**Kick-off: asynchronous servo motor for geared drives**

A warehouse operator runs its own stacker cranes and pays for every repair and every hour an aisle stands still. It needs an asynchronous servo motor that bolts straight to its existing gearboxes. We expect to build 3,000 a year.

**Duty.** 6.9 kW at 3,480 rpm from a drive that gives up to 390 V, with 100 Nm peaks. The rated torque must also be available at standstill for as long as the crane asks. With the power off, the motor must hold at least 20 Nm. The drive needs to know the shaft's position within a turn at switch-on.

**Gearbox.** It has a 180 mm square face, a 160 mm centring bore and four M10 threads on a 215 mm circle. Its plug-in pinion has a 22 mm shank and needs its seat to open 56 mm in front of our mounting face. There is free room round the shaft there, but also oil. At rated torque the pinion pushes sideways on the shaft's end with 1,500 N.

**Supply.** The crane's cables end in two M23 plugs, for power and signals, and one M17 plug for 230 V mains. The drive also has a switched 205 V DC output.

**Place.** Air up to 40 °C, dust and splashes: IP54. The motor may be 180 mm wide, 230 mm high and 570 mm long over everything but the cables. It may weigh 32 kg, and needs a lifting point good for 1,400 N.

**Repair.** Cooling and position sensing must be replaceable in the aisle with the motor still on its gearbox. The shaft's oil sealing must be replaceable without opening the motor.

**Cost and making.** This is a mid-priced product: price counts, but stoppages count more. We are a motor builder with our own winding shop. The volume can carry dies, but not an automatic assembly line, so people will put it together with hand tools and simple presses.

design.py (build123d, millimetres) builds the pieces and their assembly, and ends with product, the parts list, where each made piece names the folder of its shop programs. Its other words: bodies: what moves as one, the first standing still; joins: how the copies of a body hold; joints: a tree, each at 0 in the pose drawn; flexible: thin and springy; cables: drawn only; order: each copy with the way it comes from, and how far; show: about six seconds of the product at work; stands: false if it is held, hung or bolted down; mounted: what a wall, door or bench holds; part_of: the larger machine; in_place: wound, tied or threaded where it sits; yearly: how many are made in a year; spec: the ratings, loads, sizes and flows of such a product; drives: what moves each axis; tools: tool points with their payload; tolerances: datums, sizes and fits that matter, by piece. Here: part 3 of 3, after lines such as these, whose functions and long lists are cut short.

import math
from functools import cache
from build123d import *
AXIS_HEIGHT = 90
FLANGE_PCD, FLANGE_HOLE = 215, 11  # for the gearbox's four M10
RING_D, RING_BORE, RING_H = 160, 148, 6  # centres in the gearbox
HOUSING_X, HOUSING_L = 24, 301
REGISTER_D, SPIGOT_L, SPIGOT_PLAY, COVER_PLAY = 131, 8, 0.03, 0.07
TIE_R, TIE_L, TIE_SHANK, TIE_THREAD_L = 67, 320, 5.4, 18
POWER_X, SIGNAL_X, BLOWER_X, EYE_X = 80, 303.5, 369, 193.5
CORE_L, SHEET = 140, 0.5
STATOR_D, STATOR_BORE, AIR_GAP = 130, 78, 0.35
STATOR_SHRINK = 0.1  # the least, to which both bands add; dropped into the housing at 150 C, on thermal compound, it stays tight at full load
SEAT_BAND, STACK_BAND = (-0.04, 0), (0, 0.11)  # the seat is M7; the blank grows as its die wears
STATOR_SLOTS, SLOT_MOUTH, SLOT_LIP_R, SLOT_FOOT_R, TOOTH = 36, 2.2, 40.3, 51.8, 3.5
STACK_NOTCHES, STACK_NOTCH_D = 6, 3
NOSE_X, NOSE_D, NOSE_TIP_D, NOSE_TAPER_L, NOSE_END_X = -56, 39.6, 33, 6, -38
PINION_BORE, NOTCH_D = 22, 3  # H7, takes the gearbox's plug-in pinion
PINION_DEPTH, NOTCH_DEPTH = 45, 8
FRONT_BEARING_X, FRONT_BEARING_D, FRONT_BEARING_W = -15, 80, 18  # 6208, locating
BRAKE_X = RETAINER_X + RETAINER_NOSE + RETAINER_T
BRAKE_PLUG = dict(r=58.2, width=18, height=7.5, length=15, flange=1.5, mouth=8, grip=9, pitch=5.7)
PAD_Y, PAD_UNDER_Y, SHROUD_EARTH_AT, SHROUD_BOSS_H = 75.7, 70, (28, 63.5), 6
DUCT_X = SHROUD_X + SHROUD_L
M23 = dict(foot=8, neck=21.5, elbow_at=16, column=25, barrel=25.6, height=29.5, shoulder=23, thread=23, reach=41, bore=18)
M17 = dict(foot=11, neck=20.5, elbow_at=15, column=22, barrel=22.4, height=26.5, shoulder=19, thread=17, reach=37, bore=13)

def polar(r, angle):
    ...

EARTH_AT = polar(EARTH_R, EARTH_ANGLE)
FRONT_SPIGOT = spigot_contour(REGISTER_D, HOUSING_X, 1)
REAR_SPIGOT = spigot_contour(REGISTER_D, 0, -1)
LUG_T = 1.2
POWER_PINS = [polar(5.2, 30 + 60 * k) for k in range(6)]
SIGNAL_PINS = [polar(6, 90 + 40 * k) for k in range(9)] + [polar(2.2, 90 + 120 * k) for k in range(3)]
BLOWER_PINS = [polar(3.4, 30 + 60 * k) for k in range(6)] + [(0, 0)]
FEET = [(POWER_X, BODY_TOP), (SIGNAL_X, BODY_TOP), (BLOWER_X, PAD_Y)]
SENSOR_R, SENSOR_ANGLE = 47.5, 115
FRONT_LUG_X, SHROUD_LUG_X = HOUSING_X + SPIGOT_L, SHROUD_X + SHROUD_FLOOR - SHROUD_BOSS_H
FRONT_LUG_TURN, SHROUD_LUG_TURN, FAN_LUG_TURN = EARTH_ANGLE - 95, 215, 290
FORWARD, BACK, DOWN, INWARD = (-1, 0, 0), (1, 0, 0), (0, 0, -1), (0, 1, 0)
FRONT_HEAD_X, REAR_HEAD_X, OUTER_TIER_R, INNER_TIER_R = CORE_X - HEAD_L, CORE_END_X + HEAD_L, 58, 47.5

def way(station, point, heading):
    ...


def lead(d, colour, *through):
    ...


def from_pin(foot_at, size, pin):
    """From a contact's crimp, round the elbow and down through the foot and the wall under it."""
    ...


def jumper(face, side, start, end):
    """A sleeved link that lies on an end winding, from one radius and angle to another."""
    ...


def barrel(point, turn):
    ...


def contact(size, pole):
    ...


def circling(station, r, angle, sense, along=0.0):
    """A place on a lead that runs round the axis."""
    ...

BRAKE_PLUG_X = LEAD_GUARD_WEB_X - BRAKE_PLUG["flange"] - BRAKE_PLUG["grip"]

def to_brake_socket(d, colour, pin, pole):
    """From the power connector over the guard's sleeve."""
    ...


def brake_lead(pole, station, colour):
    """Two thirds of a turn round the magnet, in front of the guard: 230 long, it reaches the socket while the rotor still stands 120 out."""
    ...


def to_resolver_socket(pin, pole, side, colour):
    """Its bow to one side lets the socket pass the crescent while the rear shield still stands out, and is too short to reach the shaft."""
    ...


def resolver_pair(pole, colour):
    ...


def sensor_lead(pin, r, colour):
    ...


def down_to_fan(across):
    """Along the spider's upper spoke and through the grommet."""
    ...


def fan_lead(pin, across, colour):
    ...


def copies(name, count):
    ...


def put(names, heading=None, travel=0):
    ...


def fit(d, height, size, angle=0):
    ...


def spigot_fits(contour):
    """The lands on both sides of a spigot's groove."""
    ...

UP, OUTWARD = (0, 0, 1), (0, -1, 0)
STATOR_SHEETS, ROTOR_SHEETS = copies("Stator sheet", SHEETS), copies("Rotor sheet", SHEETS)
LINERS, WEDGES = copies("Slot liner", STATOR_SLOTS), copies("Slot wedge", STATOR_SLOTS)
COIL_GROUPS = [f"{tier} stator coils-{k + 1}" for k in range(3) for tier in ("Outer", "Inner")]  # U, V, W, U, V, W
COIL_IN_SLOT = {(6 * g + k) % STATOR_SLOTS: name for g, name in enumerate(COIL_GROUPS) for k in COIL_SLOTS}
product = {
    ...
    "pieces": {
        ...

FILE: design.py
        "Connector screw": {"bought": "ISO4762 M3x8", "finish": "blackened steel"},
    },
    # the fits that grip the stator, centre the rotor in it and carry the pinion
    "tolerances": {
        "Housing": {"features": [fit(STATOR_D, EYE_X - HOUSING_X, SEAT_BAND), *[fit(REGISTER_D, z, "H7") for z in (SPIGOT_L / 2, HOUSING_L - SPIGOT_L / 2)]]},
        "Stator sheet": {"features": [fit(STATOR_D + STATOR_SHRINK, SHEET / 2, STACK_BAND, 180 / STACK_NOTCHES)]},
        "Front shield": {"features": [*spigot_fits(FRONT_SPIGOT), fit(FRONT_BEARING_D, FRONT_BEARING_X + FRONT_BEARING_W / 2, "H7"), fit(RING_D, -RING_H / 2, "js6")]},
        "Rear shield": {"features": spigot_fits(REAR_SPIGOT)},
        "Shaft": {"features": [fit(PINION_BORE, NOSE_X + PINION_DEPTH / 2, "H7")]},
    },
    "bodies": {
        "frame": ["Housing-1"],
        "rotor": ["Shaft-1", *ROTOR_SHEETS, "Rotor cage-1", "Slinger-1", "Circlip-1", "Front bearing inner ring-1", "Brake spacer-1", "Brake armature-1", "Key-1",
                  "Circlip shim-1", "Brake shim-1", "Rear bearing inner ring-1", "Resolver spacer-1", "Resolver rotor-1", "Resolver nut-1"],
        "impeller": ["Fan impeller-1"],
    },
    "joins": [
        *[[sheet, following, "weld"] for sheet, following in zip(STATOR_SHEETS, STATOR_SHEETS[1:])],  # six laser seams along the notches, with the stack pressed on a mandrel
        # the welded stator stack is shrunk in, and the cast-up rotor stack shrunk on, each as one: all sheets have the same fit, which is listed at both ends
        *[[STATOR_SHEETS[end], "Housing-1", "press"] for end in (0, -1)],
        *[[ROTOR_SHEETS[end], "Shaft-1", "press"] for end in (0, -1)],
        *[["Rotor cage-1", sheet, "overmould"] for sheet in ROTOR_SHEETS],
        # impregnating resin bonds all sheets, liners, coils, wedges and the sensor; one join is listed for each
        *[[liner, STATOR_SHEETS[0], "glue"] for liner in LINERS],
        *[[part, COIL_IN_SLOT[k], "glue"] for k in range(STATOR_SLOTS) for part in (LINERS[k], WEDGES[k])],
        *[[f"{tier} phase tape-{k + 1}", f"{tier} stator coils-{k // 2 + 1}", "glue"] for tier in ("Outer", "Inner") for k in range(6)],
        ["Temperature sensor-1", "Inner phase tape-2", "glue"],
        *[[f"Lacing-{2 * k + end}", f"Outer phase tape-{k // 2 * 2 + end}", "tie"] for k in range(6) for end in (1, 2)],  # round both tiers
        *[[part, "Shaft-1", "press"] for part in ("Front bearing inner ring-1", "Rear bearing inner ring-1", "Slinger-1", "Brake armature-1")],
        *[["Retainer dowel-1", part, "press"] for part in ("Bearing retainer-1", "Brake magnet-1")],
        ["Brake socket-1", "Lead guard-1", "press"],
        *[[f"{unit} plug-1", f"{unit} socket-1", "press"] for unit in ("Brake", "Resolver")],
        ["Oil seal-1", "Front shield-1", "press"],
        ["Lead grommet-1", "Shroud-1", "press"],
        *[[bush, "Housing-1", "press"] for bush in copies("Lead bush", 2)],
        *[[dowel, "Housing-1", "press"] for dowel in copies("Dowel", 2)],
        # the caps are pushed on; an elbow swivels on its foot against friction, sealed and captive, and its insert latches in
        *[[part, f"Connector elbow-{k}", "press"] for k, insert in ((1, "Power insert-1"), (2, "Signal insert-1")) for part in (f"Connector foot-{k}", insert, f"Dust cap-{k}")],
        *[[part, "Blower connector elbow-1", "press"] for part in ("Blower connector foot-1", "Blower insert-1", "Small dust cap-1")],
        ["Rating label-1", "Housing-1", "glue"],
    ],
    "joints": [
        {"name": "shaft", "type": "hinge", "on": "frame", "moves": "rotor", "at": [0, 0, AXIS_HEIGHT], "axis": [1, 0, 0]},
        {"name": "fan", "type": "hinge", "on": "frame", "moves": "impeller", "at": [DUCT_X, 0, AXIS_HEIGHT], "axis": [1, 0, 0]},
    ],
    "drives": [
        {"joint": "shaft", "by": ["Outer stator coils-1", "Rotor cage-1"], "rated": 18.9, "peak": 100, "speed": 3480 * 6, "brake": True},
        {"joint": "fan", "by": ["Fan motor-1", "Fan impeller-1"], "rated": 0.04, "peak": 0.06, "speed": 2700 * 6},
    ],
    "tools": [{"on": "Shaft-1", "at": [NOSE_X, 0, AXIS_HEIGHT], "payload_kg": 0.5}],  # the gearbox's pinion
    # Rails, all from the servo drive's cabinet, where the stop button cuts the torque through two safety channels and drops the brake:
    #   inverter output, 3 x 390 V, 15.8 A rated, with overcurrent and earth fault trip: power connector, leads U, V and W of 2.5 mm2, star-connected winding
    #   brake output with suppressor, 205 V DC, 0.09 A: power connector, red and blue leads, brake socket and plug, brake coil
    #   resolver input, 10 V 4 kHz, 0.05 A: signal connector, three twisted pairs (excitation, sine, cosine), resolver socket and plug, resolver
    #   temperature input, 1 mA, trips at 150 C: signal connector, two leads, sensor in the rear end winding
    #   mains through a 1 A fuse, 230 V, 0.25 A: blower connector, brown and blue leads, fan motor
    #   protective earth: power connector to its own shell, and through the brake plug's leading contact to the lug on the front shield;
    #     blower connector to the lug in the shroud, and from a second lug there to the fan motor's body
    "cables": [
        lead(3, "black", *from_pin(FEET[0], M23, POWER_PINS[0]), way(FRONT_HEAD_X - 1, polar(OUTER_TIER_R, 55), (0.4, 0.9, -0.2))),  # U
        lead(3, "brown", *from_pin(FEET[0], M23, POWER_PINS[4]), way(FRONT_HEAD_X, (0, INNER_TIER_R), BACK)),  # V
        lead(3, "grey", *from_pin(FEET[0], M23, POWER_PINS[5]), way(FRONT_HEAD_X - 1, polar(OUTER_TIER_R, 125), (0.4, -0.9, -0.2))),  # W
        to_brake_socket(3, "#8fb800", POWER_PINS[2], 1),  # earth
        to_brake_socket(1.6, "red", POWER_PINS[1], 0),
        to_brake_socket(1.6, "blue", POWER_PINS[3], -1),
        lead(3, "#8fb800", way(BRAKE_PLUG_X, contact(BRAKE_PLUG, 1), FORWARD), circling(FRONT_LUG_X - 6, 57, 100, 1, -0.2),
             *[circling(FRONT_LUG_X - 3, 56.5, angle, 1) for angle in range(135, 300, 37)], circling(FRONT_LUG_X + 6, 57.5, 316, 1, 0.6),
             circling(FRONT_LUG_X + 15, 57.5, 343, 1), way(FRONT_LUG_X + 6, barrel(EARTH_AT, FRONT_LUG_TURN), FORWARD)),  # earth, as slack as the brake's leads
        brake_lead(0, BRAKE_X + 9, "red"),
        brake_lead(-1, BRAKE_X + 12, "blue"),
        jumper(REAR_HEAD_X, 1, (OUTER_TIER_R, 108), (INNER_TIER_R, 190)),  # the two groups of U in series
        jumper(REAR_HEAD_X, 1, (INNER_TIER_R - 2, 165), (OUTER_TIER_R, 250)),  # V
        jumper(REAR_HEAD_X, 1, (OUTER_TIER_R + 1, 228), (INNER_TIER_R, 310)),  # W
        jumper(FRONT_HEAD_X, -1, (INNER_TIER_R - 1, 285), (INNER_TIER_R - 1, 350)),  # U to the star point
        jumper(FRONT_HEAD_X, -1, (OUTER_TIER_R, 300), (INNER_TIER_R + 1.5, 350)),  # V to the star point
        *[to_resolver_socket(SIGNAL_PINS[k], *pair) for k, *pair in ((0, 0, 1, "red"), (7, 1, 1, "yellow"), (5, -1, -1, "blue"))],
        *[resolver_pair(pole, colour) for pole, colour in ((0, "red"), (1, "yellow"), (-1, "blue"))],
        sensor_lead(SIGNAL_PINS[2], SENSOR_R + 0.7, "white"),
        sensor_lead(SIGNAL_PINS[3], SENSOR_R - 0.7, "brown"),
        fan_lead(BLOWER_PINS[0], 0, "brown"),
        fan_lead(BLOWER_PINS[5], -1.7, "blue"),
        lead(1.6, "#8fb800", *from_pin(FEET[2], M17, BLOWER_PINS[2]), way(BLOWER_X - 8, (12, 57), INWARD), way(SHROUD_LUG_X - 6, barrel(SHROUD_EARTH_AT, SHROUD_LUG_TURN), BACK)),  # earth
        lead(1.6, "#8fb800", way(SHROUD_LUG_X - LUG_T - 6, barrel(SHROUD_EARTH_AT, FAN_LUG_TURN), FORWARD), way(BLOWER_X - 1, (22, 52), (0, -1, -0.3)),
             *down_to_fan(1.7)),  # the fan motor's earth
    ],
    "order": [
        put("Housing-1"),
        put("Dowel-1", FORWARD, 15),
        put("Dowel-2", BACK, 15),
        {"group": "stator", "steps": [
            put(STATOR_SHEETS[0]),
            *[put(sheet, BACK, 1) for sheet in STATOR_SHEETS[1:]],
            put(LINERS, BACK, 150),
            put(WEDGES, BACK, 180),  # the inserter pushes them in along with the coils
            *[{"put": [name], "in_place": "wound"} for name in COIL_GROUPS[::2]],  # wound on formers and drawn in through the slot mouths
            {"put": copies("Outer phase tape", 6), "in_place": "wound"},
            *[{"put": [name], "in_place": "wound"} for name in COIL_GROUPS[1::2]],
            {"put": copies("Inner phase tape", 6), "in_place": "wound"},
            put("Temperature sensor-1", BACK, 10),
            {"put": copies("Lacing", 12), "in_place": "tied"}]},  # then the stator is dipped in resin and cured
        put("@stator", BACK, 240),
        put("Stator lock screw-1", UP, 15),

        # the housing is wired while both its ends are open: all leads are led out through the bushes, crimped and latched into the inserts
        put(copies("Lead bush", 2), UP, 15),
        {"group": "lead guard", "steps": [put("Lead guard-1"), put("Brake socket-1", FORWARD, 35)]},
        put("@lead guard", FORWARD, 60),
        put(copies("Connector O-ring", 2), UP, 10),
        put(copies("Connector foot", 2), UP, 10),
        put(copies("Connector screw", 8), UP, 30),
        put(copies("Connector elbow", 2), UP, 15),
        put(["Power insert-1", "Signal insert-1"], OUTWARD, 35),
        {"group": "front shield", "steps": [
            put("Front shield-1"),
            put("Shield O-ring-1", BACK, 12),
            put("Earth lug-1", BACK, 10),
            put("Earth screw-1", BACK, 15)]},
        {"group": "rotor", "steps": [
            put(ROTOR_SHEETS[0]),
            *[put(sheet, BACK, 1) for sheet in ROTOR_SHEETS[1:]],
            put("Rotor cage-1", BACK, 160),  # cast in place
            put("Shaft-1", FORWARD, 270),  # then the core is ground true to the bearing seats, and balanced with washers riveted on the pegs
            put("Key-1", UP, 15),
            {"group": "brake", "steps": [
                put(["Brake magnet-1", "Brake armature-1"]),
                put("Bearing retainer-1", FORWARD, 10),
                put("Retainer dowel-1", FORWARD, 20)]},
            put("@brake", FORWARD, 120),
            put("Brake spacer-1", FORWARD, 75),
            put("Brake shim-1", FORWARD, 65),
            put(["Front bearing inner ring-1", "Front bearing outer ring-1"], FORWARD, 65),
            put("Circlip shim-1", FORWARD, 45),
            put("Circlip-1", FORWARD, 45),
            put(["Rear bearing inner ring-1", "Rear bearing outer ring-1"], BACK, 70),
            put("@front shield", FORWARD, 95),
            put(copies("Sealing ring", 6), FORWARD, 10),
            put(copies("Retainer screw", 3), FORWARD, 45),
            put(copies("Brake screw", 3), FORWARD, 50),
            put("Oil seal-1", FORWARD, 36),
            put("Slinger-1", FORWARD, 30)]},
        put("Brake plug-1", FORWARD, 30),  # plugged in while the rotor still stands 120 out
        put("@rotor", FORWARD, 365),
        {"group": "rear shield", "steps": [put("Rear shield-1"), put("Shield O-ring-2", FORWARD, 20), put("Wave washer-1", FORWARD, 25)]},
        put("@rear shield", BACK, 70),
        put(copies("Tie rod", 4), BACK, TIE_L + 30),
        put("Resolver socket-1", BACK, 35),  # on its leads it was passed through the crescent as the shield came on
        put("Socket screw-1", BACK, 35),
        put("Resolver spacer-1", BACK, 50),
        put(["Resolver stator-1", "Resolver rotor-1"], BACK, 45),
        put("Resolver nut-1", BACK, 20),
        put(copies("Resolver clamp", 3), BACK, 35),
        put(copies("Clamp screw", 3), BACK, 30),
        put("Resolver plug-1", BACK, 25),
        {"group": "cover", "steps": [put("Resolver cover-1"), put("Cover O-ring-1", FORWARD, 10)]},
        put("@cover", BACK, 30),
        put(copies("Cover screw", 4), BACK, 25),
        {"group": "blower", "steps": [
            put("Shroud-1"),
            put("Lead grommet-1", FORWARD, 65),
            put(["Fan motor-1", "Fan impeller-1"], BACK, 20),
            put(copies("Fan screw", 4), FORWARD, 70),
            put("Earth lug-2", FORWARD, 60),
            put("Earth lug-3", FORWARD, 60),
            put("Earth screw-2", FORWARD, 65),
            # the fan is wired to its connector while the shroud is open
            put("Blower lead seal-1", UP, 15),
            put("Connector O-ring-3", UP, 10),
            put("Blower connector foot-1", UP, 10),
            put(copies("Connector screw", 12)[8:], UP, 30),
            put("Blower connector elbow-1", UP, 15),
            put("Blower insert-1", OUTWARD, 35),
            put("Fan duct-1", BACK, 60),
            put(copies("Duct screw", 4), FORWARD, 75),
            put("Guard-1", BACK, 10),
            put(copies("Guard screw", 4), BACK, 15)]},
        put("@blower", BACK, 60),
        put(copies("Shroud screw", 4), BACK, 115),
        put("Eye spacer-1", UP, 10),
        put("Eye seal-1", UP, 10),
        put("Eye bolt-1", UP, 20),
        put("Rating label-1", UP, 10),
        put([*copies("Dust cap", 2), "Small dust cap-1"], OUTWARD, 25),
    ],
    "show": [{"move": {"fan": 540}, "seconds": 0.8}, {"move": {"shaft": 90, "fan": 1260}, "seconds": 0.8}, {"move": {"shaft": -270, "fan": 2340}, "seconds": 1.2},
             {"move": {"shaft": 1440, "fan": 5220}, "seconds": 3.2}],
    "spec": {"grams": 27000, "size": [518, 180, 207], "volts": 390, "watts": 6900, "ip": 54, "mates": [["Front shield-1", f"PCD {FLANGE_PCD}"]],
             "loads": [{"joint": "shaft", "newton_metres": 100}, {"on": "Shaft-1", "newtons": 1500, "way": [0, 0, -1], "at": [NOSE_X, 0, AXIS_HEIGHT]},
                       {"on": "Eye bolt-1", "newtons": 1400, "way": [0, 0, 1]}]},
}
